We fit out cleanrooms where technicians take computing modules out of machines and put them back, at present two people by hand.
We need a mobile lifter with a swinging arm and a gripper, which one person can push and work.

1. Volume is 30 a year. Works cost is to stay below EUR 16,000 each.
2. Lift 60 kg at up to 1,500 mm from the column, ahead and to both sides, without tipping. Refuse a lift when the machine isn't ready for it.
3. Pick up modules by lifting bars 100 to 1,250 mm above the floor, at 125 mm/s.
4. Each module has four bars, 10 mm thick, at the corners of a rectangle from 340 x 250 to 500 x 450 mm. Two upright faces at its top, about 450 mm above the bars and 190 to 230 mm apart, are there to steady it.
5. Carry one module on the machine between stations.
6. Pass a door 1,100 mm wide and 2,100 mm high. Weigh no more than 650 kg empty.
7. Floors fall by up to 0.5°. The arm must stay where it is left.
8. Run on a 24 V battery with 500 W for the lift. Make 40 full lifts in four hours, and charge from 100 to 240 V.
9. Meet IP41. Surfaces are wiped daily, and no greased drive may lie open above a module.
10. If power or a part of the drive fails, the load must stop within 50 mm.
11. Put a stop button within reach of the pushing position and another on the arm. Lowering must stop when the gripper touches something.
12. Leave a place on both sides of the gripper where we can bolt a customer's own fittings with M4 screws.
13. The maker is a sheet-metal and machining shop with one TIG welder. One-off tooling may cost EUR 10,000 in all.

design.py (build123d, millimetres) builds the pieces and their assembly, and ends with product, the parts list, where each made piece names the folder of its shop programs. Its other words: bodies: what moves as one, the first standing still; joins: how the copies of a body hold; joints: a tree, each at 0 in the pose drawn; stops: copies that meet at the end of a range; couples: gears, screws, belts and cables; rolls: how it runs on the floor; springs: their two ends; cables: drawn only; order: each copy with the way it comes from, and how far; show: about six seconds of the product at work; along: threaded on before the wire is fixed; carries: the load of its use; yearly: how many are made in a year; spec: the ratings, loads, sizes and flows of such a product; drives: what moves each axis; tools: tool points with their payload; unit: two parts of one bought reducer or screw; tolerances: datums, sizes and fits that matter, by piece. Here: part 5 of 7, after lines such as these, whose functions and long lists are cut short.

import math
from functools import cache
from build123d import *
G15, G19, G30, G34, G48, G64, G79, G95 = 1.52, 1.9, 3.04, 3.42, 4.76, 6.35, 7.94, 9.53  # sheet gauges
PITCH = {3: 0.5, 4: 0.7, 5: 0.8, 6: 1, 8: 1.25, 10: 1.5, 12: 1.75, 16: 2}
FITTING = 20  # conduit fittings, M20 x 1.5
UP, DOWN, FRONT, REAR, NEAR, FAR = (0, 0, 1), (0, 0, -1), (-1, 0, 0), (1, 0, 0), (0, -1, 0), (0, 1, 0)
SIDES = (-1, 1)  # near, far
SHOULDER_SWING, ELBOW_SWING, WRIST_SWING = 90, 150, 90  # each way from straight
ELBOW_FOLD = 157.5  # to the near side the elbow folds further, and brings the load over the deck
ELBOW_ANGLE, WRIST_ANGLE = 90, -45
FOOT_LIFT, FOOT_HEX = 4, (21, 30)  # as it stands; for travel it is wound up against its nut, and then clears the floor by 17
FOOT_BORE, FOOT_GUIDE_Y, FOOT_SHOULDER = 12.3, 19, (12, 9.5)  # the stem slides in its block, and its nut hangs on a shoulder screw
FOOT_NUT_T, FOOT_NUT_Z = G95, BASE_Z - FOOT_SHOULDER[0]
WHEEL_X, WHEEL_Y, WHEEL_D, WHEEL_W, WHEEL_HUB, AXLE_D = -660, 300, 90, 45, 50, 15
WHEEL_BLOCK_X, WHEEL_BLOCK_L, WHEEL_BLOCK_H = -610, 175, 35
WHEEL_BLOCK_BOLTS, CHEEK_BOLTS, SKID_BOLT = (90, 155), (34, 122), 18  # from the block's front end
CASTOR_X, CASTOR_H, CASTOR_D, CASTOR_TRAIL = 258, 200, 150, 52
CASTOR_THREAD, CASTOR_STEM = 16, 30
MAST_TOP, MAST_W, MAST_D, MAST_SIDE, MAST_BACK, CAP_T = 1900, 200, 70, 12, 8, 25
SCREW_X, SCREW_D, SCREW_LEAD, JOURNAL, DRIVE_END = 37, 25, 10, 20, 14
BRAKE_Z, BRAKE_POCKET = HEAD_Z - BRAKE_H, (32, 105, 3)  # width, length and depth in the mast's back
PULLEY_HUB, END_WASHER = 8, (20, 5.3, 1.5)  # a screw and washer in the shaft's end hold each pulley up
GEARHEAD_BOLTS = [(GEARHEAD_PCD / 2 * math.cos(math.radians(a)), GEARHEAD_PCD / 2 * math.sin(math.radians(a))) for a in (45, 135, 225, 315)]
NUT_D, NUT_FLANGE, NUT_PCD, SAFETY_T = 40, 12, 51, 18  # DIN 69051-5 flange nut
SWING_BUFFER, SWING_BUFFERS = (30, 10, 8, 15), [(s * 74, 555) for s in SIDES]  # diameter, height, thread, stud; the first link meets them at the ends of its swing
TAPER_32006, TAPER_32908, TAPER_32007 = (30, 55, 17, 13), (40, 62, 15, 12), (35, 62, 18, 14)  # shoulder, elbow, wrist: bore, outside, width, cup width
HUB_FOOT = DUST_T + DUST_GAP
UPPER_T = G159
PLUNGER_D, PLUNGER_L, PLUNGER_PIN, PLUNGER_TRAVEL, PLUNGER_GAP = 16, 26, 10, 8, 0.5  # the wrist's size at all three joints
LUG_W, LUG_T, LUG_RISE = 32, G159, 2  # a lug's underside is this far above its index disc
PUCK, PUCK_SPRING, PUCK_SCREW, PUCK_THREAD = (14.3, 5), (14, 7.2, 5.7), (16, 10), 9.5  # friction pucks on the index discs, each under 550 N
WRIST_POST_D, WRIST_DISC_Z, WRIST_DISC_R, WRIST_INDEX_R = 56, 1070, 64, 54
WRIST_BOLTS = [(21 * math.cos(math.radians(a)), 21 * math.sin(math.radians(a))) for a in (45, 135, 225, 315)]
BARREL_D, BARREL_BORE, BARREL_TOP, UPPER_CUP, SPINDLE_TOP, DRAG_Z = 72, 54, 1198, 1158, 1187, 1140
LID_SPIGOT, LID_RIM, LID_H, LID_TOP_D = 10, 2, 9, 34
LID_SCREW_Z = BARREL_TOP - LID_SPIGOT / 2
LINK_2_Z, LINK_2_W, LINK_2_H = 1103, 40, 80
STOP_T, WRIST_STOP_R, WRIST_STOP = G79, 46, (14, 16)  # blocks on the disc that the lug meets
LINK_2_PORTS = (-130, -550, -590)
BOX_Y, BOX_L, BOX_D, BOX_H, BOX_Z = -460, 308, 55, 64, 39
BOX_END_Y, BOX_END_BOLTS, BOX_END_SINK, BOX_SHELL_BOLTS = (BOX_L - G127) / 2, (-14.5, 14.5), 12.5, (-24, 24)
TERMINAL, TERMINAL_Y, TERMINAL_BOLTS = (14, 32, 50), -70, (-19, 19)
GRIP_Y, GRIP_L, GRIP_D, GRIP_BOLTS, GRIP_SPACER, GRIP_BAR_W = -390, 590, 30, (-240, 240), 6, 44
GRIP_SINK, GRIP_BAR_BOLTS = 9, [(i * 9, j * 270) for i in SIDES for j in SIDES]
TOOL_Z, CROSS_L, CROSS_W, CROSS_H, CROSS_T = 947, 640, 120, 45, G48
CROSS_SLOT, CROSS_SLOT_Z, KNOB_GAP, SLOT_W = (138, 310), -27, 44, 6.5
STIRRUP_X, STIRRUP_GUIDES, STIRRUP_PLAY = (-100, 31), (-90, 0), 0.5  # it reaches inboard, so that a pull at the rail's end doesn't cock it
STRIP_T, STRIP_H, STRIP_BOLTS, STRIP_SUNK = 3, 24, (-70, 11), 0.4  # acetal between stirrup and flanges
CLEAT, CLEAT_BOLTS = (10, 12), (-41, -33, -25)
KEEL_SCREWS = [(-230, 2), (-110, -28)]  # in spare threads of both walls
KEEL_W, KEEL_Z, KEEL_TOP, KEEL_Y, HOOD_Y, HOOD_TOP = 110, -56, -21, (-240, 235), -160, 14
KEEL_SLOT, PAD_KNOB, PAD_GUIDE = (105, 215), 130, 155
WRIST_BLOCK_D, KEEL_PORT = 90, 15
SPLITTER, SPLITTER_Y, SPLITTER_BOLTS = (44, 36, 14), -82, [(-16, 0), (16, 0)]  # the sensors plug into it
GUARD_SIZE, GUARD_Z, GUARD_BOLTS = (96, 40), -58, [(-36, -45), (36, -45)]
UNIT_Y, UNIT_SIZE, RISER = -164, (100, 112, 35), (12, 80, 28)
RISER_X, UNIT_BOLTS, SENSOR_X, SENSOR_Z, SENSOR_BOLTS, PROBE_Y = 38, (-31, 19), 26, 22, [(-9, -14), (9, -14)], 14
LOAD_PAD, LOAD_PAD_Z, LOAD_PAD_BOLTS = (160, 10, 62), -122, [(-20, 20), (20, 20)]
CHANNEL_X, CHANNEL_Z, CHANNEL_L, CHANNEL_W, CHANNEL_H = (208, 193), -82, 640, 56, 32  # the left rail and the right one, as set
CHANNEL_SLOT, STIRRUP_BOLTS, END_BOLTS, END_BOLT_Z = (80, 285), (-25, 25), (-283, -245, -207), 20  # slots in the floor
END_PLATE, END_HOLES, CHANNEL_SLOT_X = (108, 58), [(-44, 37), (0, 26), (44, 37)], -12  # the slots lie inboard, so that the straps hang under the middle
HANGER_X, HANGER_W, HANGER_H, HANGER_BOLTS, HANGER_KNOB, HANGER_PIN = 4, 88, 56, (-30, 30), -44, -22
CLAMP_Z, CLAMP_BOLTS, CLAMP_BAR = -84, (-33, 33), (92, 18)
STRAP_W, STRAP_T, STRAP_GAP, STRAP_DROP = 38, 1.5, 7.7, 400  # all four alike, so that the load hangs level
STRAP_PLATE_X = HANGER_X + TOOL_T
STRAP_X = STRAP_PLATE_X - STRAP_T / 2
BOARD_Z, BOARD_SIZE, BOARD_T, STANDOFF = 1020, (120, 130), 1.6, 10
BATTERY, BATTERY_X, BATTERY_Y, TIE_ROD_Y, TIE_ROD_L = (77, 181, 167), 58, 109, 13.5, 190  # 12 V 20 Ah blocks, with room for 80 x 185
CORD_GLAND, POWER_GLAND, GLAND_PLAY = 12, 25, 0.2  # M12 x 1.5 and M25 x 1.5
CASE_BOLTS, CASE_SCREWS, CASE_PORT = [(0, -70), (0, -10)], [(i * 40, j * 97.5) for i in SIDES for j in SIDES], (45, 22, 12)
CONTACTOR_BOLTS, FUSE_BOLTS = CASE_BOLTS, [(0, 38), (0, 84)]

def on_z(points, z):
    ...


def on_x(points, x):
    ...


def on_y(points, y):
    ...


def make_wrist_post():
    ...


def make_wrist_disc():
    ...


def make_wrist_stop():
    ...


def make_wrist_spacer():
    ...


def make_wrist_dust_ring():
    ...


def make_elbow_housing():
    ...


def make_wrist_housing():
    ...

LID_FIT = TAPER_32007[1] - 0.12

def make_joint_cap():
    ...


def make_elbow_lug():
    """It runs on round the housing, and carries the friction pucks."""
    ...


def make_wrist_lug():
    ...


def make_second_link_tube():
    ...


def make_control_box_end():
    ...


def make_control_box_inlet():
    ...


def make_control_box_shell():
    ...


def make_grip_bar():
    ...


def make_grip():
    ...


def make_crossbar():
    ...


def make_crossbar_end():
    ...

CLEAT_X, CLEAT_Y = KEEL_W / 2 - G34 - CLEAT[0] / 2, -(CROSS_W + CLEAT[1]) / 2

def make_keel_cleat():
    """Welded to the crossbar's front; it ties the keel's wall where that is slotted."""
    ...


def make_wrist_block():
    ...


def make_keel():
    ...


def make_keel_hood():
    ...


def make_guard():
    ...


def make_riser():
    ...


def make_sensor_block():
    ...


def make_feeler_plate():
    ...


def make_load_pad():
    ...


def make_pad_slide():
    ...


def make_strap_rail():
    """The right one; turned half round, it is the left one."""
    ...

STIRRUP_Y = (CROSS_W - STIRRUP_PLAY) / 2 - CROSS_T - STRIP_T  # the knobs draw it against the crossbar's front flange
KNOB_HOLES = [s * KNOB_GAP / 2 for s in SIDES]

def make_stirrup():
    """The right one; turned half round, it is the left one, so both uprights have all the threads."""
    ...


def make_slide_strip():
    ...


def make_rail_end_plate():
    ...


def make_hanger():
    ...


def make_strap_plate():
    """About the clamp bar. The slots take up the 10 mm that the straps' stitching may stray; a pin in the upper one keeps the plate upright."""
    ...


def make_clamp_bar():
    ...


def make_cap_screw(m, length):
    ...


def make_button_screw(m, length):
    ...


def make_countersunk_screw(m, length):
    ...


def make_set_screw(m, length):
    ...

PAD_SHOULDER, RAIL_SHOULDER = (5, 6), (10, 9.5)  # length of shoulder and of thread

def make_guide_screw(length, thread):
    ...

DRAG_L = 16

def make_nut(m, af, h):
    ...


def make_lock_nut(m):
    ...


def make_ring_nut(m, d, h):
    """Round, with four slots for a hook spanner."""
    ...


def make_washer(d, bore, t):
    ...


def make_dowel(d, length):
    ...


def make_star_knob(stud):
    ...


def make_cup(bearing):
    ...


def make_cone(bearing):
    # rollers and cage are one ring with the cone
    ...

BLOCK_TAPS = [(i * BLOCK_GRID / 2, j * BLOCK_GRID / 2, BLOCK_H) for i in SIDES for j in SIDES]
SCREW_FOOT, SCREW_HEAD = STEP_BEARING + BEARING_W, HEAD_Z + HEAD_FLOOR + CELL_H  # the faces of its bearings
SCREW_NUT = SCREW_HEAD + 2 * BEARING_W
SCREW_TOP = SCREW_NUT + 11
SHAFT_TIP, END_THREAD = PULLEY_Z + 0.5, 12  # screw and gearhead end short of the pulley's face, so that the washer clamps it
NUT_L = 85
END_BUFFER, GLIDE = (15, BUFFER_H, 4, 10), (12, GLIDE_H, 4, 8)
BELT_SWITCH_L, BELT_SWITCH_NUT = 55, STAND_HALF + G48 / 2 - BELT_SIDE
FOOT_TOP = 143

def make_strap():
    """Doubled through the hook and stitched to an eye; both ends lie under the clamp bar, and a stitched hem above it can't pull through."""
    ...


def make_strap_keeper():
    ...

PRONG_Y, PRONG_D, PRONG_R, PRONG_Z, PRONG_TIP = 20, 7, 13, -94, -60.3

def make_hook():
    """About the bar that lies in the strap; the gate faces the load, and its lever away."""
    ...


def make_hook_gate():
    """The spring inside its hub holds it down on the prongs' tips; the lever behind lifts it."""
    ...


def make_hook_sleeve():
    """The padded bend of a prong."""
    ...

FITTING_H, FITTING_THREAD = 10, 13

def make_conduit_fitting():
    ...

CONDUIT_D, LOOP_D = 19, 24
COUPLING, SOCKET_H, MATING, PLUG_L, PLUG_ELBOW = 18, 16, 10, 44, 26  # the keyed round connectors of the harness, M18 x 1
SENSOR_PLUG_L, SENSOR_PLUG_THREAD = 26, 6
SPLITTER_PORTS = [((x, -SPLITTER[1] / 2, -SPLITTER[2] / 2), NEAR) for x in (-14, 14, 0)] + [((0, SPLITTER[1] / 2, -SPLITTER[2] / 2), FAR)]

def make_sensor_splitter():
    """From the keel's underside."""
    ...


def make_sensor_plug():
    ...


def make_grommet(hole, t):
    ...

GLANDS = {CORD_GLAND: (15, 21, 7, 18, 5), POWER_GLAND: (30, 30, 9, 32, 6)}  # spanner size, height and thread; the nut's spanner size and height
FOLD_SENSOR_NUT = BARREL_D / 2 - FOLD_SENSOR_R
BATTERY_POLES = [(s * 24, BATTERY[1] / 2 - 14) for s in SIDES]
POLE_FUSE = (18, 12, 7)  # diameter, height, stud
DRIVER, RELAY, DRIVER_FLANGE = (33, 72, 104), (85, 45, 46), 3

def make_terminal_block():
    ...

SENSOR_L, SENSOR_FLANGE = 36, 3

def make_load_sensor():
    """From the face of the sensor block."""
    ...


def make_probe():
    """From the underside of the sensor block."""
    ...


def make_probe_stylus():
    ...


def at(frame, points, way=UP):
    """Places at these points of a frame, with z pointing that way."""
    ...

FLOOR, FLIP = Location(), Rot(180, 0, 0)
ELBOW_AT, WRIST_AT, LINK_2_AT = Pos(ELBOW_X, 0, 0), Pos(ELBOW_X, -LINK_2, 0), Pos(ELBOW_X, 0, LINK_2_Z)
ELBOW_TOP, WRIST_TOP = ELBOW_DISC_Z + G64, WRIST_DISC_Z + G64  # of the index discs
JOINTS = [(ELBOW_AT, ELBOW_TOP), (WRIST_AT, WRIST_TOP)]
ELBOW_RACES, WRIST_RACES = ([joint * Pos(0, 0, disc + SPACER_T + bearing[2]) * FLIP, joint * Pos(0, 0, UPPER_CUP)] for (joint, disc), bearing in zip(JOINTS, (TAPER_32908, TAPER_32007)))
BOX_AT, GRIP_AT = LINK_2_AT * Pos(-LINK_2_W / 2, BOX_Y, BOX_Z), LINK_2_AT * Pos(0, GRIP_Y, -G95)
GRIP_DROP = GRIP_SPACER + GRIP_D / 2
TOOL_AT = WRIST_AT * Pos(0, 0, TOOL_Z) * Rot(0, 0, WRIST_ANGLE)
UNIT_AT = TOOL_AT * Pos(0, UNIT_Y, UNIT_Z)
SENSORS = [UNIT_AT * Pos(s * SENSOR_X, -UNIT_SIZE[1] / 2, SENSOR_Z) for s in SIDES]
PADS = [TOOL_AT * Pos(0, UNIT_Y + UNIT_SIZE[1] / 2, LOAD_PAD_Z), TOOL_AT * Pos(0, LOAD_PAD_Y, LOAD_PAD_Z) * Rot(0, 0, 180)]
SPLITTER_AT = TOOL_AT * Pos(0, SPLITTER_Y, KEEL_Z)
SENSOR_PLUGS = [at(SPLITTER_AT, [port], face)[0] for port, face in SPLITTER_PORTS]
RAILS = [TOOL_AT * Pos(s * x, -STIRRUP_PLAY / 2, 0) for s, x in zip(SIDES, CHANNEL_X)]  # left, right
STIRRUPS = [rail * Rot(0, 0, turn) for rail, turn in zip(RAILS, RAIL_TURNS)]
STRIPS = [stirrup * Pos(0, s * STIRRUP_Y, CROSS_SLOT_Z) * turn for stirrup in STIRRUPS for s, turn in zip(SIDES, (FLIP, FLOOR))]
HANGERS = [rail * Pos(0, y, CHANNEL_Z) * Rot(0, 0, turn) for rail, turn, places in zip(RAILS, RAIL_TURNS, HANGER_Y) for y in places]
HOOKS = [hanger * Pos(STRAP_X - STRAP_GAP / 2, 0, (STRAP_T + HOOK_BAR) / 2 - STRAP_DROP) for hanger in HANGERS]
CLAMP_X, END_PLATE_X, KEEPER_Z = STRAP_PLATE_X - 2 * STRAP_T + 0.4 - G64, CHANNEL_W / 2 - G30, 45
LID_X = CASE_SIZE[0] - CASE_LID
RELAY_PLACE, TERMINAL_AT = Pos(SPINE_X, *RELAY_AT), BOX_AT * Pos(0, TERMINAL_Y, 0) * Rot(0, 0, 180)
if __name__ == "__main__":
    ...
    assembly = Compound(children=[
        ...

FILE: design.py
        *[place * make_cone(TAPER_32908) for place in ELBOW_RACES],  # Elbow bearing cone
        *[place * make_cup(TAPER_32908) for place in ELBOW_RACES],  # Elbow bearing cup
        ELBOW_AT * Pos(0, 0, UPPER_CUP + TAPER_32908[2]) * make_ring_nut(40, 58, 9),  # Elbow lock nut-1
        WRIST_AT * Pos(0, 0, WRIST_TOP) * make_wrist_spacer(),  # Wrist spacer-1
        WRIST_AT * Pos(0, 0, WRIST_TOP) * make_wrist_dust_ring(),  # Wrist dust ring-1
        *[place * make_cone(TAPER_32007) for place in WRIST_RACES],  # Wrist bearing cone
        *[place * make_cup(TAPER_32007) for place in WRIST_RACES],  # Wrist bearing cup
        WRIST_AT * Pos(0, 0, UPPER_CUP + TAPER_32007[2]) * make_ring_nut(35, 52, 8),  # Wrist lock nut-1
        *[joint * Pos(0, 0, BARREL_TOP) * make_joint_cap() for joint, _ in JOINTS],  # Joint cap
        *[at(joint, [(LID_FIT / 2 + 5, 0, LID_SCREW_Z)], REAR)[0] * make_set_screw(4, 5) for joint, _ in JOINTS],  # Cap set screw, thread lock
        # ---- second link
        LINK_2_AT * make_second_link_tube(),  # Second link tube-1
        ELBOW_AT * Pos(0, 0, ELBOW_TOP + HUB_FOOT) * make_elbow_housing(),  # Elbow housing-1
        WRIST_AT * Pos(0, 0, WRIST_TOP + HUB_FOOT) * make_wrist_housing(),  # Wrist housing-1
        ELBOW_AT * Pos(0, 0, ELBOW_TOP + LUG_RISE) * make_elbow_lug(),  # Elbow lug-1
        WRIST_AT * Pos(0, 0, WRIST_TOP + LUG_RISE) * Rot(0, 0, 180) * make_wrist_lug(),  # Wrist lug-1

        *[place * make_conduit_fitting() for place in [joint * Pos(0, 0, BARREL_TOP + LID_H) for joint, _ in JOINTS] + at(LINK_2_AT, [(0, y, LINK_2_H) for y in LINK_2_PORTS])],  # Arm conduit fitting
        at(BOX_AT, [(-BOX_D / 2, -BOX_L / 2, 0)], NEAR)[0] * make_conduit_fitting(),  # Conduit fitting-1
        TERMINAL_AT * make_terminal_block(),  # Terminal block-1
        *[place * make_button_screw(4, 8) for place in at(TERMINAL_AT, [(DRIVER_FLANGE, 0, z) for z in TERMINAL_BOLTS], REAR)],  # Terminal screw
        BOX_AT * Pos(0, BOX_END_Y, 0) * make_control_box_end(),  # Control box end-1
        BOX_AT * Pos(0, -BOX_END_Y, 0) * make_control_box_inlet(),  # Control box inlet-1
        *[place * make_cap_screw(4, 45) for place in at(BOX_AT, [(G15 - BOX_D + BOX_END_SINK, s * BOX_END_Y, z) for s in SIDES for z in BOX_END_BOLTS], FRONT)],  # Box end screw
        BOX_AT * make_control_box_shell(),  # Control box shell-1
        *[place * make_button_screw(3, 8) for place in at(BOX_AT, [(-BOX_D, s * BOX_END_Y, z) for s in SIDES for z in BOX_SHELL_BOLTS], FRONT)],  # Box shell screw
        GRIP_AT * make_grip_bar(),  # Grip bar-1
        *[place * make_button_screw(4, 14) for place in at(GRIP_AT, on_z(GRIP_BAR_BOLTS, 0), DOWN)],  # Grip bar screw
        *[GRIP_AT * Pos(0, y, -GRIP_SPACER) * make_washer(16, 6.4, GRIP_SPACER) for y in GRIP_BOLTS],  # Grip spacer
        GRIP_AT * Pos(0, 0, -GRIP_DROP) * make_grip(),  # Grip-1
        *[place * make_cap_screw(6, 35) for place in at(GRIP_AT, [(0, y, GRIP_SINK - GRIP_DROP - GRIP_D / 2) for y in GRIP_BOLTS], DOWN)],  # Grip screw, thread lock
        # ---- tool
        TOOL_AT * make_wrist_post(),  # Wrist post-1
        TOOL_AT * Pos(0, 0, WRIST_DISC_Z - TOOL_Z) * make_wrist_disc(),  # Wrist disc-1
        *[TOOL_AT * Pos(s * WRIST_STOP_R, (LUG_W + WRIST_STOP[1]) / 2, WRIST_TOP - TOOL_Z) * make_wrist_stop() for s in SIDES],  # Wrist stop
        TOOL_AT * make_crossbar(),  # Crossbar-1
        *[TOOL_AT * Pos(s * (CROSS_L + G64) / 2, 0, 0) * make_crossbar_end() for s in SIDES],  # Crossbar end
        *[TOOL_AT * Pos(s * CLEAT_X, CLEAT_Y, 0) * make_keel_cleat() for s in SIDES],  # Keel cleat
        TOOL_AT * Pos(0, 0, KEEL_Z + G34) * make_wrist_block(),  # Wrist block-1
        TOOL_AT * make_keel(),  # Keel-1
        *[place * make_button_screw(3, 12) for s in SIDES for place in at(TOOL_AT, [(s * KEEL_W / 2, CLEAT_Y, z) for z in CLEAT_BOLTS], (s, 0, 0))],  # Cleat screw, thread lock
        *[place * make_button_screw(4, 6) for s in SIDES for place in at(TOOL_AT, on_x(KEEL_SCREWS, s * KEEL_W / 2), (s, 0, 0))],  # Keel screw
        *[place * make_cap_screw(8, 70) for place in at(TOOL_AT, on_z(WRIST_BOLTS, KEEL_Z), DOWN)],  # Wrist post screw
        TOOL_AT * Pos(0, 0, KEEL_Z) * FLIP * make_grommet(KEEL_PORT, G34),  # Keel grommet-1
        TOOL_AT * make_keel_hood(),  # Keel hood-1
        TOOL_AT * Pos(0, KEEL_Y[0] - G19, GUARD_Z) * make_guard(),  # Guard-1
        *[place * make_button_screw(4, 10) for place in at(TOOL_AT, on_y(GUARD_BOLTS, KEEL_Y[0] - G19 - G48), NEAR)],  # Guard screw, thread lock
        *[place * make_nut(4, 7, 3.2) for place in at(TOOL_AT, on_y(GUARD_BOLTS, KEEL_Y[0]), FAR)],  # Guard nut
        *[UNIT_AT * Pos(s * RISER_X, 0, UNIT_SIZE[2]) * make_riser() for s in SIDES],  # Riser
        UNIT_AT * make_sensor_block(),  # Sensor block-1
        UNIT_AT * Pos(0, 0, -G64) * make_feeler_plate(),  # Feeler plate-1
        *[place * make_cap_screw(5, 80) for place in at(UNIT_AT, [(s * RISER_X, y, -G64) for s in SIDES for y in UNIT_BOLTS], DOWN)],  # Sensor block screw
        *[TOOL_AT * Pos(s * RISER_X, UNIT_Y + y, KEEL_Z + G34) * make_lock_nut(5) for s in SIDES for y in UNIT_BOLTS],  # Sensor block nut
        *[place * make_load_sensor() for place in SENSORS],  # Load sensor
        *[place * make_button_screw(3, 8) for sensor in SENSORS for place in at(sensor, on_y(SENSOR_BOLTS, -SENSOR_FLANGE), NEAR)],  # Sensor screw
        UNIT_AT * Pos(0, PROBE_Y, 0) * make_probe(),  # Probe switch-1
        UNIT_AT * Pos(0, PROBE_Y, 0) * make_probe_stylus(),  # Probe stylus-1
        SPLITTER_AT * make_sensor_splitter(),  # Sensor splitter-1
        *[place * make_button_screw(4, 20) for place in at(SPLITTER_AT, on_z(SPLITTER_BOLTS, -SPLITTER[2]), DOWN)],  # Splitter screw, thread lock
        *[place * make_sensor_plug() for place in SENSOR_PLUGS],  # Sensor plug
        *[place * make_load_pad() for place in PADS],  # Load pad
        *[place * make_countersunk_screw(5, 16) for pad in PADS for place in at(pad, on_y(LOAD_PAD_BOLTS, LOAD_PAD[1]), FAR)],  # Load pad screw, thread lock
        TOOL_AT * make_pad_slide(),  # Pad slide-1
        TOOL_AT * Pos(0, PAD_KNOB, KEEL_Z + G34) * make_star_knob(10),  # Pad knob-1
        TOOL_AT * Pos(0, PAD_GUIDE, KEEL_Z) * make_guide_screw(*PAD_SHOULDER),  # Pad guide screw-1
        # ---- strap rails: left, then right
        *[place * make_stirrup() for place in STIRRUPS],  # Stirrup
        *[place * make_slide_strip() for place in STRIPS],  # Slide strip
        *[place * make_countersunk_screw(3, 8) for strip in STRIPS for place in at(strip, [(x, STRIP_T - STRIP_SUNK, 0) for x in STRIP_BOLTS], FAR)],  # Strip screw, thread lock
        *[place * make_star_knob(15) for rail in RAILS for place in at(rail, [(x, (STIRRUP_PLAY - CROSS_W) / 2, CROSS_SLOT_Z) for x in KNOB_HOLES], NEAR)],  # Rail knob
        *[place * make_guide_screw(*RAIL_SHOULDER) for s, rail in zip(SIDES, RAILS) for place in at(rail, [(s * x, STIRRUP_Y, CROSS_SLOT_Z) for x in STIRRUP_GUIDES], FAR)],  # Rail guide screw
        *[place * Pos(0, 0, CHANNEL_Z) * make_strap_rail() for place in STIRRUPS],  # Strap rail
        *[place * make_button_screw(6, 10) for rail in RAILS for place in at(rail, [(0, y, CHANNEL_Z) for y in STIRRUP_BOLTS], DOWN)],  # Stirrup screw, thread lock
        *[rail * Pos(s * (END_PLATE_X - G30 / 2), END_BOLTS[1], CHANNEL_Z + END_BOLT_Z) * make_rail_end_plate() for s, rail in zip(SIDES, RAILS)],  # Rail end plate
        *[place * make_button_screw(4, 12) for s, rail in zip(SIDES, RAILS) for place in at(rail, [(s * CHANNEL_W / 2, y, CHANNEL_Z + END_BOLT_Z) for y in END_BOLTS], (s, 0, 0))],  # End plate screw
        *[place * make_lock_nut(4) for s, rail in zip(SIDES, RAILS) for place in at(rail, [(s * (END_PLATE_X - G30), y, CHANNEL_Z + END_BOLT_Z) for y in END_BOLTS], (-s, 0, 0))],  # End plate nut
        *[hanger * make_hanger() for hanger in HANGERS],  # Hanger
        *[place * make_button_screw(5, 10) for hanger in HANGERS for place in at(hanger, [(CHANNEL_SLOT_X, y, G30) for y in HANGER_BOLTS])],  # Hanger screw, thread lock
        *[at(hanger, [(HANGER_X + 1, 0, HANGER_PIN)], REAR)[0] * make_dowel(6, 10) for hanger in HANGERS],  # Hanger pin
        *[hanger * Pos(STRAP_PLATE_X, 0, CLAMP_Z) * make_strap_plate() for hanger in HANGERS],  # Strap plate
        *[at(hanger, [(STRAP_PLATE_X + G48, 0, HANGER_KNOB)], REAR)[0] * make_star_knob(12) for hanger in HANGERS],  # Strap knob
        *[hanger * Pos(CLAMP_X, 0, CLAMP_Z) * make_clamp_bar() for hanger in HANGERS],  # Clamp bar
        *[place * make_button_screw(5, 20) for hanger in HANGERS for place in at(hanger, [(CLAMP_X, y, CLAMP_Z) for y in CLAMP_BOLTS], FRONT)],  # Clamp screw
        *[place * make_lock_nut(5) for hanger in HANGERS for place in at(hanger, [(STRAP_PLATE_X + G48, y, CLAMP_Z) for y in CLAMP_BOLTS], REAR)],  # Clamp nut
        *[hanger * Pos(STRAP_X, 0, 0) * make_strap() for hanger in HANGERS],  # Strap
        *[hook * Pos((STRAP_GAP - STRAP_T) / 2, 0, KEEPER_Z) * make_strap_keeper() for hook in HOOKS],  # Strap keeper
        *[hook * make_hook() for hook in HOOKS],  # Latch hook
        *[hook * make_hook_gate() for hook in HOOKS],  # Hook gate
        *[hook * Pos(-PRONG_R, s * PRONG_Y, PRONG_Z) * make_hook_sleeve() for hook in HOOKS for s in SIDES],  # Hook sleeve
    ])


# ================================================================ product
def named(*names):
    """Copies by name; "Pin-2..4" stands for Pin-2, Pin-3 and Pin-4."""
    found = []
    for name in names:
        piece, _, span = name.rpartition("-")
        first, _, last = span.partition("..")
        found += [f"{piece}-{k}" for k in range(int(first), int(last) + 1)] if last else [name]
    return found


def made(material, finish, *names):
    return {name: {"folder": name.lower().replace(" ", "_"), "material": material, "finish": finish} for name in names}


def standard(size, *names, finish="stainless steel"):
    return {name: {"bought": size, "finish": finish} for name in names}


def unit(what, material, finish, grams, *threads, **more):
    return {"bought": what, "material": material, "finish": finish, "grams": grams, **({"threads": list(threads)} if threads else {}), **more}


def male(d, pitch, start, end):
    return {"male": True, "d": d, "pitch": pitch, "from": [0, 0, start], "to": [0, 0, end]}


def female(d, pitch, start, end):
    return {**male(d, pitch, start, end), "male": False}


def tapped(points, face, m, depth):
    return [{"male": False, "d": m, "pitch": PITCH[m], "from": list(p), "to": list(Vector(p) - Vector(face) * depth)} for p in points]


def point(frame, x=0, y=0, z=0):
    return [round(v, 2) for v in (frame * Pos(x, y, z)).position]


def heading(frame, way):
    return [round(v, 5) for v in (frame * Pos(*way)).position - frame.position]


def put(way, travel, *names):
    return {"put": named(*names), "from": list(way), "travel": travel}


def first(*names):
    return {"put": named(*names)}


def group(name, way, travel, *steps):
    return [{"group": name, "steps": list(steps)}, {"put": ["@" + name], "from": list(way), "travel": travel}]


def joined(how, *pairs):
    return [[a, b, how] for ones, others in pairs for a, b in zip(named(ones), named(others) * len(named(ones)))]


def hinge(name, on, moves, frame, way=UP, **more):
    return {"name": name, "type": "hinge", "on": on, "moves": moves, "at": point(frame), "axis": heading(frame, way), **more}


def slide(name, on, moves, frame, way, span, **more):
    return {**hinge(name, on, moves, frame, way, **more), "type": "slide", "range": list(span)}


def stop(joint, value, one, other):
    return {"joint": joint, "at": value, "between": [one, other]}


def cable(d, *stations, finish="black rubber"):
    return {"d": d, "finish": finish, "through": [[body, list(p), list(way)] for body, frame, ways in stations for p, way in [(point(frame, *w[:3]), heading(frame, w[3])) for w in ways]]}


RIGHT, LEFT, TOOL_REAR, TOOL_FRONT = (heading(TOOL_AT, way) for way in (REAR, FRONT, FAR, NEAR))
CARBON, STAINLESS, ALLOY, SHEET = "mild steel S235", "stainless steel 304", "aluminium 6061-T6", "aluminium 5052-H32"
RAIL_UNIT = "profile rail and carriages 25, low, 1760 long, two blocks, 26.5 kN"
SCREW_UNIT = "ball screw and nut 25 x 10, thread 1648 long, 29 kN, with grease nipple and bronze safety nut"
MOTOR_UNIT = "brushless servo gearmotor 24 V 500 W, 6 N m at 750 rpm, with planetary gearhead, 2 N m spring brake and 1024 line encoder"
PULLEY_UNIT = "timing pulley HTD 5M, 30 teeth, for 15 mm belt, bore 14 with keyway and one set screw"
PLUNGER_UNIT = "index plunger M16x1.5, pin 10, travel 8, with rest position"
CASTOR_UNIT = "hooded swivel castor 150 x 40, steel fork, polyurethane tyre, stem M16 x 30, total lock, 400 kg"
WHEEL_UNIT = "polyurethane wheel 90 x 45 with two ball bearings, bore 15, 350 kg"
HOOK_UNIT = "double J strap hook 38 mm with spring gate and padded prongs, 2 kN"
STOP_UNIT = "emergency stop button, one-piece 16 mm barrel, 30 mm head, 2 NC, 24 V 3 A"
SHOULDER_UNIT, ELBOW_UNIT, WRIST_UNIT = "taper roller bearing 32006, 30 x 55 x 17", "taper roller bearing 32908, 40 x 62 x 15", "taper roller bearing 32007, 35 x 62 x 18"
BRAKE_UNIT = "power-off permanent-magnet brake 5 N m, 24 V 12 W, bore 20"
BELT_SWITCH_UNIT = "roller plunger safety switch M12x1, 2 contacts, 24 V, with lock nut"
PROBE_UNIT = "plunger limit switch M12x1, 24 V NC, sprung stylus with 40 mm overtravel"
ENCLOSURE = "moulded enclosure 215 x 100 x 115, PC-ABS UL94 V0, IP65"
HARNESS_PLUG = "keyed circular cable plug M18x1, 17 pins, 30 V 3 A, {}, with cable grip and adapter for {} mm conduit"
THRUST_UNIT = "angular contact ball bearing 7004, 20 x 42 x 12"
FAN_UNIT = "axial fan 60 x 60 x 25, 24 V 2 W, 38 m3/h, ball bearings"
CORD_GLAND_UNIT = "cable gland M12 x 1.5, cable 3.5 to 7 mm, nylon, IP68, with strain relief"
POWER_GLAND_UNIT = "cable gland M25 x 1.5 with a three-hole seal for 6, 6 and 4 mm cables, nylon, IP68, with strain relief"
BATTERY_CONNECTOR = "two-pole battery connector 50 A, 48 x 35 x 16, shrouded and keyed, contacts for 6 mm2, {} half"
KM4 = unit("bearing lock nut KM4, M20x1, self-locking", "steel C45", "bright steel", 19, female(JOURNAL, 1, 0, 6))
SMALL_GLAND = unit(CORD_GLAND_UNIT, "PA6", "black plastic", 3, male(CORD_GLAND, 1.5, 0, -GLANDS[CORD_GLAND][2]))
CONDUIT = unit("conduit fitting M20x1.5, long thread, with strain relief, IP65", "PA6", "black plastic", 6, male(FITTING, 1.5, 0, -FITTING_THREAD))
BARREL, RING = male(COUPLING, 1, SOCKET_H, 4), female(COUPLING, 1, SOCKET_H - MATING, SOCKET_H)
CASE = unit(f"base of {ENCLOSURE}, with brass inserts, drilled to order", "PC-ABS V0", "light grey plastic", 330, *tapped(on_x(CASE_SCREWS, LID_X), REAR, 4, 12))
CASE_COVER = unit(f"gasketed lid for {ENCLOSURE}", "PC-ABS V0", "light grey plastic", 115)
LARGE_WASHER = unit("large washer ISO 7093 M10, 30 x 2.5", STAINLESS, "stainless steel", 12)
END_TAP = female(5, 0.8, SHAFT_TIP, SHAFT_TIP + END_THREAD)
KNOB = {stud: unit(f"star knob 32, M6x{stud} stud, DIN 6336", "PA6", "black plastic", 15, male(6, 1, 0, -stud)) for stud in (10, 12, 15)}

PIECES = {
    **made(CARBON, "zinc steel", "Base plate", "Foot block", "Foot nut", "Fold cam", "Lower counterweight", "Upper counterweight", "Lower deck", "Upper deck", "Anchor block"),
    **made(STAINLESS, "stainless steel", "Wheel block", "Wheel cheek", "Wheel axle", "Brace foot", "Brace post", "Post sleeve", "Brace stay", "Brace tie", "Brace pad", "Gusset", "Enclosure stay", "Motor stand", "Battery clamp",
           "Shoulder mount", "Lower pivot plate", "Upper pivot plate", "Shoulder spacer", "Shoulder hub", "First link tube", "Top chord", "Shoulder disc", "Knee plate", "Cradle cheek", "Cradle end",
           "Elbow flange", "Elbow disc", "Wrist disc", "Elbow stop", "Wrist stop", "Elbow spacer", "Wrist spacer", "Joint cap", "Second link tube", "Elbow housing", "Wrist housing", "Elbow lug", "Wrist lug", "Control box shell", "Crossbar",
           "Keel", "Keel hood", "Guard", "Pad slide", "Stirrup", "Strap rail", "Rail end plate", "Hanger", "Strap plate", "Clamp bar", "Handle foot", "Crossbar end", "Keel cleat", "Mast cover", "Screw spacer"),
    **made(STAINLESS, "black paint", "Handle"),
    **made("stainless steel 420", "stainless steel", "Shoulder shaft", "Elbow post", "Wrist post"),
    **made("aluminium 6063-T6", "aluminium", "Mast", "Spine"),
    **made(ALLOY, "aluminium", "Castor arm", "Spine cap", "Mast cap", "Thrust housing", "Bearing sleeve", "Step housing", "Enclosure seat", "Door bar", "Console bar", "Console side", "Carriage", "Nut bracket",
           "Apron", "Control box end", "Control box inlet", "Grip bar", "Wrist block", "Riser", "Sensor block", "Feeler plate"),
    **made(ALLOY, "black paint", "Grip"),
    **made(SHEET, "aluminium", "Loop guard", "Lead cover", "Belt guard", "Drive wall", "Drive hood", "Hood wing", "Battery box", "Battery shelf", "Battery top", "Battery door", "Enclosure bracket", "Console cover"),
    **made(SHEET, "black paint", "Pendant holder"),
    **made("acetal (POM)", "black plastic", "Load pad", "Shoulder dust ring", "Elbow dust ring", "Wrist dust ring", "Slide strip"),
    **made("FR4", "green plastic", "Logic board"),
    **standard("CLINCH M4", "Drive hood nut"),
    **standard("CLINCH M5", "Shelf nut"),
    **standard("ISO2338 5x12", "Disc dowel", "Housing dowel"),
    **standard("ISO2338 6x10", "Hanger pin"),
    **standard("ISO2338 6x24", "Mast dowel"),
    **standard("ISO2338 8x24", "Pivot dowel"),
    **standard("ISO2338 10x40", "Spine dowel", "Mount dowel"),
    **standard("ISO4017 M8x20", "Bumper bolt"),
    **standard("ISO4026 M4x5", "Cap set screw, thread lock", "Cam set screw, thread lock"),
    **standard("ISO4026 M12x10", "Grease plug, thread lock", finish="blackened steel"),
    **standard("ISO4032 M3", "Inlet nut"),
    **standard("ISO4032 M4", "Guard nut"),
    **standard("ISO4032 M6", "Tie rod nut"),
    **standard("ISO4032 M8", "Bumper nut"),
    **standard("ISO4035 M16x1.5", "Plunger nut"),
    **standard("ISO4762 M3x6", "Board screw"),
    **standard("ISO4762 M4x10", "Driver screw, thread lock", "Relay screw, thread lock"),
    **standard("ISO4762 M4x12", "Brake screw, thread lock", "Lid screw"),
    **standard("ISO4762 M4x40", "Foot sensor screw"),
    **standard("ISO4762 M4x45", "Box end screw"),
    **standard("ISO4762 M5x12", "Motor screw, thread lock", "Isolator screw, thread lock"),
    **standard("ISO4762 M5x30", "Mast cap screw"),
    **standard("ISO4762 M5x80", "Sensor block screw"),
    **standard("ISO4762 M6x16", "Motor stand screw, thread lock", "Block screw"),
    **standard("ISO4762 M6x20", "Brace pad screw", "Bracket screw", "Step housing screw"),
    **standard("ISO4762 M6x22", "Rail screw"),
    **standard("ISO4762 M6x30", "Mast screw"),
    **standard("ISO4762 M6x35", "Console bar screw", "Grip screw, thread lock"),
    **standard("ISO4762 M6x45", "Spine screw, thread lock", "Ball nut screw"),
    **standard("ISO4762 M8x30", "Upper pivot screw", "Elbow post screw"),
    **standard("ISO4762 M8x35", "Spine foot screw", "Lower pivot screw"),
    **standard("ISO4762 M8x40", "Long mount screw, thread lock"),
    **standard("ISO4762 M8x70", "Wrist post screw"),
    **standard("ISO4762 M10x20", "Shaft screw, thread lock"),
    **standard("ISO4762 M10x30", "Brace foot screw"),
    **standard("ISO4762 M10x35", "Wheel block screw", "Anchor screw"),
    **standard("ISO4762 M10x45", "Front deck screw"),
    **standard("ISO4762 M10x55", "Rear deck screw"),
    **standard("ISO7380 M3x8", "Sensor screw", "Box shell screw"),
    **standard("ISO7380 M3x12", "Cleat screw, thread lock"),
    **standard("ISO7380 M4x6", "Holder screw", "Blanking screw", "Keel screw"),
    **standard("ISO7380 M4x8", "Belt guard screw", "Drive hood screw", "Battery door screw", "Mast cover screw", "Terminal screw", "Lead cover screw"),
    **standard("ISO7380 M4x10", "Guard screw, thread lock"),
    **standard("ISO7380 M4x12", "End plate screw"),
    **standard("ISO7380 M4x14", "Grip bar screw"),
    **standard("ISO7380 M4x20", "Splitter screw, thread lock", "Grille screw"),
    **standard("ISO7380 M4x25", "Fan screw"),
    **standard("ISO7380 M5x8", "Shelf screw", "Cradle screw"),
    **standard("ISO7380 M5x10", "Spine cap screw", "Drive wall screw", "Battery box screw", "Battery top screw", "Console cover screw", "Hanger screw, thread lock", "Loop guard screw"),
    **standard("ISO7380 M5x12", "Door bar screw", "Pulley end screw, thread lock"),
    **standard("ISO7380 M5x20", "Enclosure screw", "Clamp screw"),
    **standard("ISO7380 M6x10", "Stirrup screw, thread lock"),
    **standard("ISO7380 M6x12", "Axle screw, thread lock"),
    **standard("ISO7380 M6x16", "Stay screw"),
    **standard("ISO7380 M6x16", "Console side screw", finish="blackened steel"),
    **standard("ISO7380 M6x20", "Apron screw"),
    **standard("ISO7380 M6x30", "Handle screw", finish="blackened steel"),
    **standard("ISO7380 M6x45", "Seat screw"),
    **standard("ISO7380 M8x30", "Gusset screw"),
    **standard("ISO7380 M8x70", "Castor arm screw"),
    **standard("ISO7380 M10x25", "Cheek screw"),
    **standard("ISO7380 M10x45", "Elbow bumper screw, thread lock"),
    **standard("ISO10511 M4", "End plate nut", "Grille nut"),
    **standard("ISO7040 M5", "Sensor block nut", "Clamp nut"),
    **standard("ISO10642 M3x8", "Strip screw, thread lock"),
    **standard("ISO10642 M3x10", "Inlet screw"),
    **standard("ISO10642 M5x16", "Load pad screw, thread lock"),
    **standard("ISO10642 M10x65", "Counterweight screw", finish="blackened steel"),
    **standard("ROD M6x190", "Tie rod"),
    "Axle washer": unit("large washer ISO 7093 M6, 18 x 1.6", STAINLESS, "stainless steel", 2.8),
    "Shaft washer": LARGE_WASHER, "Elbow bumper washer": LARGE_WASHER,
    "Pulley washer": unit("shaft end washer M5, 20 x 1.5", STAINLESS, "stainless steel", 3.5),
    "Grip spacer": unit("aluminium round spacer M6 x 6, plain, outside 16", ALLOY, "black paint", 3),
    "Standoff": unit("board standoff M3 x 10 with 6 mm stud", "brass", "brass", 2.2, male(3, 0.5, 0, -6), female(3, 0.5, STANDOFF, STANDOFF - 6)),
    "Key": unit("round-ended key 5 x 5 x 20, DIN 6885", "steel C45", "bright steel", 3.7),
    "Brake key": unit("round-ended key 6 x 6 x 14, DIN 6885", "steel C45", "bright steel", 3.6),
    "Circlip": unit("circlip for a 20 mm shaft, DIN 471", "spring steel", "blackened steel", 1.3, flexible=True),
    "Wave washer": unit("wave spring washer for a 42 mm bearing, 41 x 34.5, free height 3", "spring steel", "blackened steel", 1.2, flexible=True),
    "Brake shim": unit("pack of shim rings 20 x 26, of 0.1 to 0.5 mm each, 1 mm in all as a rule", "steel", "bright steel", 1.7),
    "Thrust lock nut": KM4, "Shaft nut": KM4,
    "Shoulder lock nut": unit("bearing lock nut KM6, M30x1.5, self-locking", "steel C45", "bright steel", 43, female(30, 1.5, 0, 7)),
    "Elbow lock nut": unit("bearing lock nut KM8, M40x1.5, self-locking", "steel C45", "bright steel", 85, female(40, 1.5, 0, 9)),
    "Wrist lock nut": unit("bearing lock nut KM7, M35x1.5, self-locking", "steel C45", "bright steel", 63, female(35, 1.5, 0, 8)),
    "Friction puck": unit("brake puck 14.3 x 5, moulded lining on a steel back, friction 0.35", "bakelite", "dark grey plastic", 3),
    "Landing ring": unit("ring of moulded brake lining 36 x 22 x 5, friction 0.35", "bakelite", "dark grey plastic", 6),
    "Puck spring": unit("stack of six disc springs DIN 2093 A, 14 x 7.2 x 0.8, in series, free length 6.6, 550 N at 5.7", "spring steel", "blackened steel", 4.3),
    "Puck screw, thread lock": unit("fine-pitch set screw M16x1.5 x 10, flat point, DIN 913", STAINLESS, "stainless steel", 12, male(PUCK_SCREW[0], 1.5, 0, -PUCK_SCREW[1])),
    "Foot spring": unit("compression spring, wire 1.6, outside 18, 3 active coils, closed and ground, free length 22, 5 N/mm", "spring steel", "zinc steel", 4),
    "Foot guide screw, thread lock": unit("shoulder screw 6 x 12, M5, ISO 7379", STAINLESS, "stainless steel", 6.4, male(5, 0.8, 0, -FOOT_SHOULDER[1])),
    "Drag screw": unit("set screw with nylon tip M8 x 16, socket 4", "steel", "blackened steel", 4, male(8, 1.25, 2, DRAG_L)),
    "Rail guide screw": unit("shoulder screw 6 x 10, M5, ISO 7379", STAINLESS, "stainless steel", 6, male(5, 0.8, 0, -RAIL_SHOULDER[1])),
    "Pad guide screw": unit("short shoulder screw 6 x 5, M5 x 6", STAINLESS, "stainless steel", 4, male(5, 0.8, 0, -PAD_SHOULDER[1])),
    "Rail knob": KNOB[15], "Pad knob": KNOB[10], "Strap knob": KNOB[12],
    "Index plunger body": unit(PLUNGER_UNIT, STAINLESS, "stainless steel", 38, male(PLUNGER_D, 1.5, 0, -PLUNGER_L)),
    "Index plunger": unit(PLUNGER_UNIT, "steel", "black plastic", 38),
    "Shoulder bearing cup": unit(SHOULDER_UNIT, "bearing steel 100Cr6", "ground steel", 56),
    "Shoulder bearing cone": unit(SHOULDER_UNIT, "bearing steel 100Cr6", "ground steel", 114),
    "Elbow bearing cup": unit(ELBOW_UNIT, "bearing steel 100Cr6", "ground steel", 50),
    "Elbow bearing cone": unit(ELBOW_UNIT, "bearing steel 100Cr6", "ground steel", 110),
    "Wrist bearing cup": unit(WRIST_UNIT, "bearing steel 100Cr6", "ground steel", 72),
    "Wrist bearing cone": unit(WRIST_UNIT, "bearing steel 100Cr6", "ground steel", 150),
    "Thrust bearing outer ring": unit(THRUST_UNIT, "bearing steel 100Cr6", "ground steel", 45),
    "Thrust bearing inner ring": unit(THRUST_UNIT, "bearing steel 100Cr6", "ground steel", 23),
    **standard("BEARING 6004", "Step bearing outer ring", "Step bearing inner ring", finish="ground steel"),
    "Profile rail": unit(RAIL_UNIT, "bearing steel", "ground steel", 5650),
    "Rail block": unit(RAIL_UNIT, "bearing steel", "ground steel", 440, *tapped(BLOCK_TAPS, UP, 6, 8)),
    "Ball screw": unit(SCREW_UNIT, "bearing steel", "bright steel", 6050, male(SCREW_D, SCREW_LEAD, SCREW_FOOT, BRAKE_Z), male(JOURNAL, 1, SCREW_TOP, SCREW_NUT), END_TAP),
    "Ball nut": unit(SCREW_UNIT, "bearing steel", "grey steel", 570, female(SCREW_D, SCREW_LEAD, -NUT_FLANGE, NUT_L - NUT_FLANGE)),
    "Safety nut": unit(SCREW_UNIT, "phosphor bronze", "bronze", 300, female(SCREW_D, SCREW_LEAD, -SAFETY_T, 0)),
    "Screw brake": unit(BRAKE_UNIT, "steel", "zinc steel", 270),
    "Screw brake rotor": unit(BRAKE_UNIT, "steel", "bright steel", 150),
    "Load cell": unit("ring load cell 5 kN, 42 x 27 x 12, with amplifier, 24 V, 0 to 10 V out", "stainless steel 420", "stainless steel", 65),
    "Buffer": unit("rubber buffer 15 x 15, M4 stud 10 mm", "rubber", "black rubber", 6, male(4, 0.7, 0, -10)),
    "Swing buffer": unit("rubber buffer 30 x 10, M8 stud 15 mm", "rubber", "black rubber", 22, male(8, 1.25, 0, -SWING_BUFFER[3])),
    "Elbow bumper": unit("rubber bumper 80 x 25 on a steel sleeve, for M10", "rubber", "black rubber", 160),
    "Cover glide": unit("screw-in glide 12 x 4.5, M4 stud 8 mm", "acetal (POM)", "black plastic", 1.5, male(4, 0.7, 0, -GLIDE[3])),
    "Pulley": unit(PULLEY_UNIT, ALLOY, "aluminium", 95, *tapped([(0, 16.5, PULLEY_HUB / 2)], FAR, 5, 9.5)),
    "Pulley set screw": unit(PULLEY_UNIT, "steel", "blackened steel", 1, male(5, 0.8, 0, 8)),
    "Timing belt": unit("timing belt round-tooth HTD 5M, 5 mm pitch, 15 wide, endless, 450 long, 90 teeth", "rubber", "black rubber", 23, flexible=True),
    "Lift motor": unit(MOTOR_UNIT, ALLOY, "black paint", 4300, *tapped(on_z(GEARHEAD_BOLTS, 0), DOWN, 5, 10)),
    "Motor shaft": unit(MOTOR_UNIT, "steel C45", "bright steel", 125, END_TAP),
    "Belt switch": unit(BELT_SWITCH_UNIT, "brass", "nickel", 40, male(12, 1, 12, BELT_SWITCH_NUT)),
    "Belt switch roller": unit(BELT_SWITCH_UNIT, "steel", "bright steel", 7),
    "Front wheel": unit(WHEEL_UNIT, "cast iron", "black paint", 700),
    "Front tyre": unit(WHEEL_UNIT, "TPU", "#5c5c68 plastic", 140),
    "Castor head": unit(CASTOR_UNIT, "steel", "black plastic", 600, male(CASTOR_THREAD, 2, CASTOR_H, CASTOR_H + CASTOR_STEM)),
    "Castor fork": unit(CASTOR_UNIT, "steel", "#d8d2d2 plastic", 1500),
    "Castor pedal": unit(CASTOR_UNIT, "steel", "#d8d2d2 plastic", 110),
    "Castor wheel": unit(CASTOR_UNIT, "TPU", "#2b2b36 plastic", 900),
    "Levelling foot": unit("levelling foot M12, 139 high, base 55, stainless, 500 kg", STAINLESS, "stainless steel", 310, male(12, 1.75, FOOT_HEX[1], FOOT_TOP)),
    "Strap": unit("polyester webbing strap 38 x 1.5, 6 kN, 710 long, with a stitched eye and end stop", "fabric", "#3d1230 fabric", 33, flexible=True),
    "Strap keeper": unit("webbing keeper clip 38 mm", STAINLESS, "stainless steel", 10),
    "Latch hook": unit(HOOK_UNIT, STAINLESS, "stainless steel", 185),
    "Hook gate": unit(HOOK_UNIT, STAINLESS, "stainless steel", 85),
    "Hook sleeve": unit(HOOK_UNIT, "PVC", "black plastic", 14),
    "Tube plug": unit("ribbed tube end plug for tube 50 x 50 x 3", "HDPE", "light grey plastic", 12),
    "Edge grommet": unit("self-adhesive grommet strip for a 4 mm edge, 36 long", "rubber", "black rubber", 2),
    "Base bush": unit("slit snap-in cable bush for a 14 mm hole, 16 mm panel", "PA6", "black plastic", 2, flexible=True),
    "Port plug": unit("snap-in plug for a 30 mm hole, 8 mm panel", "PA6", "black plastic", 3, flexible=True),
    "Conduit fitting": CONDUIT,
    "Arm conduit fitting": {**CONDUIT, "bought": "conduit fitting M20x1.5, long thread, IP65"},
    "Harness socket": unit("keyed circular panel socket M18x1, 17 pins, 30 V 3 A, M20x1.5 thread", "brass", "nickel", 40, BARREL, male(FITTING, 1.5, 0, -FITTING_THREAD)),
    "Harness feed-through": unit("keyed circular feed-through M18x1, 17 pins, 30 V 3 A, M20x1.5 thread", "brass", "nickel", 55, BARREL, male(FITTING, 1.5, 0, -UPPER_T), male(COUPLING, 1, -UPPER_T - SOCKET_H, -UPPER_T - 4)),
    "Harness plug": unit(HARNESS_PLUG.format("straight", CONDUIT_D), "PA6", "black plastic", 30, RING),
    "Angled harness plug": unit(HARNESS_PLUG.format("angled", CONDUIT_D), "PA6", "black plastic", 35, RING),
    "Swing loop plug": unit(HARNESS_PLUG.format("straight", LOOP_D), "PA6", "black plastic", 34, RING),
    "Terminal block": unit("plug-in terminal block, 20 keyed ways, 60 V 6 A, screwed", "PA6", "green plastic", 20),
    "Sensor splitter": unit("sensor splitter box, three M8 inlets and one outlet, 24 V, IP67", "PBT-GF30", "black plastic", 30,
                            *[{**tapped([port], face, 8, SENSOR_PLUG_THREAD + 1)[0], "pitch": 1} for port, face in SPLITTER_PORTS]),
    "Sensor plug": unit("keyed moulded cable plug M8x1, straight, 30 V 1.5 A", "TPU", "black plastic", 4, male(8, 1, -SENSOR_PLUG_THREAD, 0)),
    "Contactor enclosure": CASE, "Charger enclosure": CASE, "Contactor lid": CASE_COVER, "Charger lid": CASE_COVER,
    "Cord gland": SMALL_GLAND, "Link gland": SMALL_GLAND,
    "Cord gland nut": unit("lock nut for a cable gland, M12 x 1.5, nylon", "PA6", "black plastic", 1, female(CORD_GLAND, 1.5, 0, GLANDS[CORD_GLAND][4])),
    "Power gland": unit(POWER_GLAND_UNIT, "PA6", "black plastic", 20, male(POWER_GLAND, 1.5, 0, -GLANDS[POWER_GLAND][2])),
    "Power gland nut": unit("lock nut for a cable gland, M25 x 1.5, nylon", "PA6", "black plastic", 3, female(POWER_GLAND, 1.5, 0, GLANDS[POWER_GLAND][4])),
    "Link grommet": unit("rubber grommet for a 10 mm hole, 10 x 6.5, 4 mm panel", "rubber", "black rubber", 1, flexible=True),
    "Box grommet": unit("rubber grommet for a 25 mm hole, 25 x 19, 3 mm panel", "rubber", "black rubber", 3, flexible=True),
    "Enclosure grommet": unit("rubber grommet for a 25 mm hole, 25 x 19, 8 mm panel", "rubber", "black rubber", 4, flexible=True),
    "Charger grommet": unit("rubber grommet for a 10 mm hole, 10 x 6.5, 3.5 mm panel", "rubber", "black rubber", 1, flexible=True),
    "Keel grommet": unit("rubber grommet for a 15 mm hole, 15 x 11.5, 3.5 mm panel", "rubber", "black rubber", 1, flexible=True),
    "Box bush": unit("slit snap-in cable bush for a 30 mm hole, 11 mm panel", "PA6", "black plastic", 3, flexible=True),

    "Spine bush": unit("slit snap-in cable bush for a 30 mm hole, 8 mm panel", "PA6", "black plastic", 3, flexible=True),
    "Battery": unit("sealed lead-acid battery 12 V 20 Ah", "ABS", "black plastic", 5900, *tapped(on_z(BATTERY_POLES, BATTERY[2] + 4), UP, 5, 9)),
    "Pole fuse": unit("battery terminal fuse 50 A, 58 V, with M5 stud and insulating cap", "brass", "red plastic", 20, male(5, 0.8, 0, -POLE_FUSE[2])),
    "Pole terminal": unit("battery terminal 50 A, with M5 stud and insulating cap", "brass", "black plastic", 14, male(5, 0.8, 0, -POLE_FUSE[2])),
    "Battery plug": unit(BATTERY_CONNECTOR.format("battery's"), "PC", "grey plastic", 35),
    "Battery socket": unit(BATTERY_CONNECTOR.format("machine's"), "PC", "grey plastic", 35),
    "Battery isolator": unit("battery isolator switch 48 V 100 A, enclosed, with 10 A charging fuse", "PA6", "black plastic", 420),
    "Main contactor": unit("DC contactor 80 A with mirror contact, coil 24 V 8 W", "PA6", "black plastic", 350, *tapped(on_x(CONTACTOR_BOLTS, 0), FRONT, 5, 14)),
    "Main fuse": unit("fuse holder with 40 A strip fuse and 3 A control fuse, 58 V", "PA6", "black plastic", 60, *tapped(on_x(FUSE_BOLTS, 0), FRONT, 5, 14)),
    "Charger": unit("battery charger 100-240 V to 24 V 4 A, double insulated, with a 24 V outlet for a fan", "PC", "black plastic", 650, *tapped(on_x(CASE_BOLTS, 0), FRONT, 5, 14)),
    "Charger fan": unit(FAN_UNIT, "PBT-GF30", "black plastic", 38),
    "Charger fan rotor": unit(FAN_UNIT, "PBT-GF30", "dark grey plastic", 26),
    "Filter grille": unit("louvred filter grille for a 60 mm fan, IP43 with its mat", "PC-ABS V0", "light grey plastic", 22),
    "Filter mat": unit("air filter mat, open-cell foam, 62 x 4", "foam", "black foam", 0.4),
    "Mains inlet": unit("IEC appliance inlet C18, two-pole, 10 A, with 2 A fuse, screwed", "PA6", "black plastic", 17),
    "Motor driver": unit("brushless servo driver 24 V, 25 A, 50 A peak, four-quadrant, with encoder input, current limit, a creep speed input and an inhibit for each way", ALLOY, "black paint", 380),
    "Safety relay": unit("two-channel safety relay 24 V 2 W, contacts 6 A, with cross-fault detection and feedback loop", "PA6", "yellow plastic", 190),
    "Foot sensor": unit("fork light barrier, block 36 x 30 x 30, fork 14, beam 1 mm, 24 V PNP, on when lit, for series wiring, IP67", "PBT-GF30", "black plastic", 40),
    "Fold sensor": unit("inductive sensor M8x1, flush, 2 mm, 24 V PNP NO, with lock nut", "brass", "nickel", 12, male(8, 1, 0, FOLD_SENSOR_NUT)),
    "Limit switch": unit("inductive limit switch M12x1, flush, 4 mm on all metals, 24 V NC, with lock nut", "brass", "nickel", 24, male(12, 1, 0, MAST_BACK)),
    "Load sensor": unit("photoelectric load sensor 12 mm with flange, 24 V", "PBT-GF30", "dark grey plastic", 22),
    "Probe switch": unit(PROBE_UNIT, "brass", "#96606a plastic", 30, male(12, 1, 0, 30)),
    "Probe stylus": unit(PROBE_UNIT, STAINLESS, "stainless steel", 4),
    "Pendant": unit("wired pendant switch, four buttons, 24 V", "ABS", "black plastic", 70),
    "Emergency stop": unit(STOP_UNIT, "PA6", "black plastic", 10, male(16, 1, 0, -16)),
    "Emergency stop head": unit(STOP_UNIT, "PA6", "red plastic", 6),
    "Push button": unit("panel push button 22 mm, momentary, flush, 5 A, lit 24 V", STAINLESS, "stainless steel", 34, male(22, 1, 0, -16)),
    "Lever switch": unit("joystick switch 16 mm, up and down, momentary, 24 V", "PA6", "black plastic", 25, male(16, 1, 0, -16)),
    "Key switch": unit("panel key switch 22 mm, 2 positions, maintained, 1 NO, 24 V", "zinc", "chrome", 56, male(22, 1, 0, -16)),
    "Battery gauge": unit("battery and height display 52 mm, 24 V", "ABS", "black plastic", 60, male(52, 1.5, 0, -16)),
    "Gauge nut": unit("round panel nut M52x1.5", "PA6", "black plastic", 5, female(52, 1.5, 0, 6)),
    "Panel nut": unit("slotted round panel nut M22x1, 28 wide, 3.5 thick", "brass", "nickel", 6, female(22, 1, 0, 3.5)),
    "Small panel nut": unit("slotted round panel nut M16x1, 20 wide, 4 thick", "brass", "nickel", 3, female(16, 1, 0, 4)),
}
PIECES["Foot nut"]["threads"] = tapped([(0, 0, FOOT_NUT_T)], UP, 12, FOOT_NUT_T)
PIECES["Wheel block"]["threads"] = tapped([(SKID_BOLT, 0, 0)], UP, 8, 14) + tapped([(x, WHEEL_HUB / 2, -WHEEL_BLOCK_H / 2) for x in CHEEK_BOLTS], FAR, 10, WHEEL_HUB)


def rail_body(k):
    """The left strap rail is 1, the right one 2."""
    counts = {"Stirrup": 1, "Slide strip": 2, "Strip screw, thread lock": 4, "Rail knob": 2, "Rail guide screw": 2, "Strap rail": 1, "Stirrup screw, thread lock": 2, "Rail end plate": 1, "End plate screw": 3, "End plate nut": 3, "Hanger": 2,
              "Hanger screw, thread lock": 4, "Hanger pin": 2, "Strap plate": 2, "Strap knob": 2, "Clamp bar": 2, "Clamp screw": 4, "Clamp nut": 4, "Strap": 2, "Strap keeper": 2, "Latch hook": 2, "Hook sleeve": 4}
    return named(*[f"{name}-{(k - 1) * n + 1}..{k * n}" for name, n in counts.items()])


BODIES = {
    "base": ["Base plate-1"],
    "screw": named("Ball screw-1", "Thrust bearing inner ring-1..2", "Thrust lock nut-1", "Step bearing inner ring-1", "Circlip-1", "Key-1", "Pulley-1", "Pulley set screw-1",
                   "Pulley washer-1", "Pulley end screw, thread lock-1", "Screw brake rotor-1", "Brake key-1", "Screw spacer-1", "Brake shim-1"),
    "motor shaft": named("Motor shaft-1", "Key-2", "Pulley-2", "Pulley set screw-2", "Pulley washer-2", "Pulley end screw, thread lock-2"),
    "carriage": named("Carriage-1", "Rail block-1..4", "Block screw-1..16", "Nut bracket-1", "Bracket screw-1..4", "Ball nut-1", "Safety nut-1", "Ball nut screw-1..6", "Cover glide-1..4", "Apron-1", "Apron screw-1..4",
                      "Shoulder mount-1", "Long mount screw, thread lock-1..10", "Mount dowel-1..4", "Swing buffer-1..2", "Lower pivot plate-1", "Upper pivot plate-1", "Pivot dowel-1..4", "Lower pivot screw-1..4", "Upper pivot screw-1..4",
                      "Harness feed-through-1", "Harness plug-1", "Swing loop plug-1", "Shoulder shaft-1", "Shaft washer-1", "Shaft screw, thread lock-1", "Shoulder spacer-1", "Shoulder dust ring-1", "Shoulder bearing cone-1..2", "Shoulder lock nut-1",
                      "Shaft nut-1", "Index plunger body-1", "Plunger nut-1", "Friction puck-1..4", "Puck spring-1..4", "Puck screw, thread lock-1..4"),
    "first link": named("First link tube-1", "Shoulder hub-1", "Shoulder bearing cup-1..2", "Top chord-1", "Tube plug-1", "Edge grommet-1", "Harness socket-2", "Swing loop plug-2", "Shoulder disc-1", "Grease plug, thread lock-1",
                        "Fold cam-1", "Cam set screw, thread lock-1", "Knee plate-1..2", "Cradle cheek-1..2", "Cradle screw-1..2", "Cradle end-1", "Elbow flange-1", "Elbow post-1", "Elbow post screw-1..6", "Elbow disc-1", "Elbow stop-1",
                        "Elbow bumper-1", "Elbow bumper washer-1", "Elbow bumper screw, thread lock-1", "Disc dowel-1..4", "Elbow spacer-1", "Elbow dust ring-1", "Elbow bearing cone-1..2", "Elbow lock nut-1"),
    "second link": named("Second link tube-1", "Elbow housing-1", "Wrist housing-1", "Elbow lug-1", "Wrist lug-1", "Elbow bearing cup-1..2", "Wrist bearing cup-1..2", "Joint cap-1..2", "Cap set screw, thread lock-1..2", "Index plunger body-2..3", "Plunger nut-2..3",
                         "Friction puck-5..6", "Puck spring-5..6", "Puck screw, thread lock-5..6", "Fold sensor-1", "Link gland-1", "Link grommet-1",
                         "Drag screw-1", "Arm conduit fitting-1..5", "Conduit fitting-1", "Terminal block-1", "Terminal screw-1..2", "Control box end-1", "Control box inlet-1", "Box end screw-1..4", "Control box shell-1", "Box shell screw-1..4", "Emergency stop-2", "Emergency stop head-2",
                         "Push button-3..5", "Lever switch-1", "Small panel nut-2..3", "Panel nut-4..6", "Grip bar-1", "Grip bar screw-1..4", "Grip spacer-1..2", "Grip-1", "Grip screw, thread lock-1..2"),
    "tool": named("Crossbar-1", "Wrist post-1", "Wrist disc-1", "Wrist stop-1..2", "Disc dowel-5..8", "Wrist spacer-1", "Wrist dust ring-1", "Wrist bearing cone-1..2", "Wrist lock nut-1", "Wrist block-1",
                  "Crossbar end-1..2", "Keel cleat-1..2", "Cleat screw, thread lock-1..6", "Sensor splitter-1", "Splitter screw, thread lock-1..2", "Sensor plug-1..4",
                  "Keel-1", "Keel screw-1..4", "Keel grommet-1", "Wrist post screw-1..4", "Keel hood-1", "Guard-1", "Guard screw, thread lock-1..2", "Guard nut-1..2", "Riser-1..2", "Sensor block-1", "Feeler plate-1", "Sensor block screw-1..4", "Sensor block nut-1..4", "Load sensor-1..2", "Sensor screw-1..4",
                  "Probe switch-1", "Load pad-1", "Load pad screw, thread lock-1..2"),
    "rear pad": named("Pad slide-1", "Load pad-2", "Load pad screw, thread lock-3..4", "Pad knob-1", "Pad guide screw-1"),
    "left rail": rail_body(1),
    "right rail": rail_body(2),
    **{f"{joint} plunger": [f"Index plunger-{k}"] for k, joint in enumerate(("shoulder", "elbow", "wrist"), 1)},
    **{f"{side} front wheel": [f"Front wheel-{k}", f"Front tyre-{k}"] for k, side in enumerate(("near", "far"), 1)},
    **{f"{side} castor": [f"Castor fork-{k}"] for k, side in enumerate(("near", "far"), 1)},
    **{f"{side} castor wheel": [f"Castor wheel-{k}"] for k, side in enumerate(("near", "far"), 1)},
    **{f"{side} pedal": [f"Castor pedal-{k}"] for k, side in enumerate(("near", "far"), 1)},
    **{f"foot nut {k}": [f"Foot nut-{k}"] for k in range(1, 5)},
    **{f"foot {k}": [f"Levelling foot-{k}"] for k in range(1, 5)},
    **{f"gate {k}": [f"Hook gate-{k}"] for k in range(1, 5)},
    "stylus": ["Probe stylus-1"],
    "fan rotor": ["Charger fan rotor-1"],
}

# Stainless steel is TIG welded with 308L, 3 mm fillets all round, but for the flanks of the stops; the foot blocks are MAG welded, and the hood's wings TIG tacked with 5356.
JOINS = joined(
    "weld", ("Foot block-1..4", "Base plate-1"), ("Brace post-1..2", "Brace foot-1..2"), ("Brace stay-1..2", "Brace post-1..2"), ("Brace tie-1..2", "Brace stay-1..2"), ("Brace pad-1..2", "Brace tie-1..2"), ("Gusset-1..2", "Brace post-1..2"),
    ("Handle-1..2", "Handle foot-1..2"), ("First link tube-1", "Shoulder hub-1"), ("Top chord-1", "First link tube-1"), ("Top chord-1", "Shoulder hub-1"), ("Shoulder disc-1", "Top chord-1"), ("Shoulder disc-1", "Shoulder hub-1"), ("Cradle cheek-1..2", "First link tube-1"),
    ("Cradle cheek-1..2", "Elbow flange-1"), ("Cradle cheek-1..2", "Cradle end-1"), ("Elbow flange-1", "First link tube-1"), ("Elbow housing-1", "Second link tube-1"), ("Wrist housing-1", "Second link tube-1"),
    ("Knee plate-1..2", "First link tube-1"), ("Knee plate-1..2", "Shoulder hub-1"), ("Elbow lug-1", "Elbow housing-1"), ("Wrist lug-1", "Wrist housing-1"), ("Keel hood-1", "Keel-1"),
    ("Post sleeve-1..2", "Brace post-1"), ("Post sleeve-3..4", "Brace post-2"), ("Enclosure stay-1", "Brace tie-1"), ("Elbow stop-1", "Top chord-1"), ("Wrist stop-1..2", "Wrist disc-1"),
    ("Crossbar end-1..2", "Crossbar-1"), ("Keel cleat-1..2", "Crossbar-1"), ("Guard nut-1..2", "Keel hood-1"), ("Hood wing-1..2", "Drive hood-1"),
) + joined(
    "press", ("Mast dowel-1..2", "Base plate-1"), ("Mast dowel-3..4", "Mast-1"), ("Housing dowel-1..2", "Thrust housing-1"), ("Pivot dowel-1..4", "Shoulder mount-1"), ("Disc dowel-1..4", "Elbow post-1"), ("Disc dowel-5..8", "Wrist post-1"),
    ("Spine dowel-1..22", "Mast-1"), ("Mount dowel-1..4", "Carriage-1"), ("Drive hood nut-1..4", "Drive wall-1"), ("Shelf nut-1..4", "Battery shelf-1"),
    ("Shoulder bearing cup-1..2", "Shoulder hub-1"), ("Elbow bearing cup-1..2", "Elbow housing-1"), ("Wrist bearing cup-1..2", "Wrist housing-1"),
    ("Hanger pin-1..4", "Hanger-1..4"), ("Step bearing inner ring-1", "Ball screw-1"), ("Tube plug-1", "Top chord-1"),
) + joined(
    "clamp", ("Strap keeper-1..4", "Strap-1..4"), ("Clamp bar-1..4", "Strap-1..4"),
) + joined(
    "rests", ("Pendant-1", "Pendant holder-1"), ("Battery-1..2", "Battery shelf-1"), ("Battery socket-1..2", "Battery shelf-1"), ("Battery plug-1..2", "Battery shelf-1"),
    ("Shoulder dust ring-1", "Lower pivot plate-1"), ("Elbow dust ring-1", "Elbow disc-1"), ("Wrist dust ring-1", "Wrist disc-1"),
) + joined("glue", ("Edge grommet-1", "First link tube-1"), ("Landing ring-1", "Base plate-1"))
# Each hook hangs captive in the stitched eye of its strap; the eye is rated 6 kN, and carries 150 N.

ELBOW_RANGE = [-ELBOW_SWING - ELBOW_ANGLE, ELBOW_FOLD - ELBOW_ANGLE]
WRIST_RANGE = [-WRIST_SWING - WRIST_ANGLE, WRIST_SWING - WRIST_ANGLE]
LEFT_RANGE, RIGHT_RANGE = ([CROSS_SLOT[0] + KNOB_GAP / 2 - x, CROSS_SLOT[1] - KNOB_GAP / 2 - x] for x in CHANNEL_X)
PAD_RANGE = [KEEL_SLOT[0] - PAD_KNOB, KEEL_SLOT[1] - PAD_GUIDE]
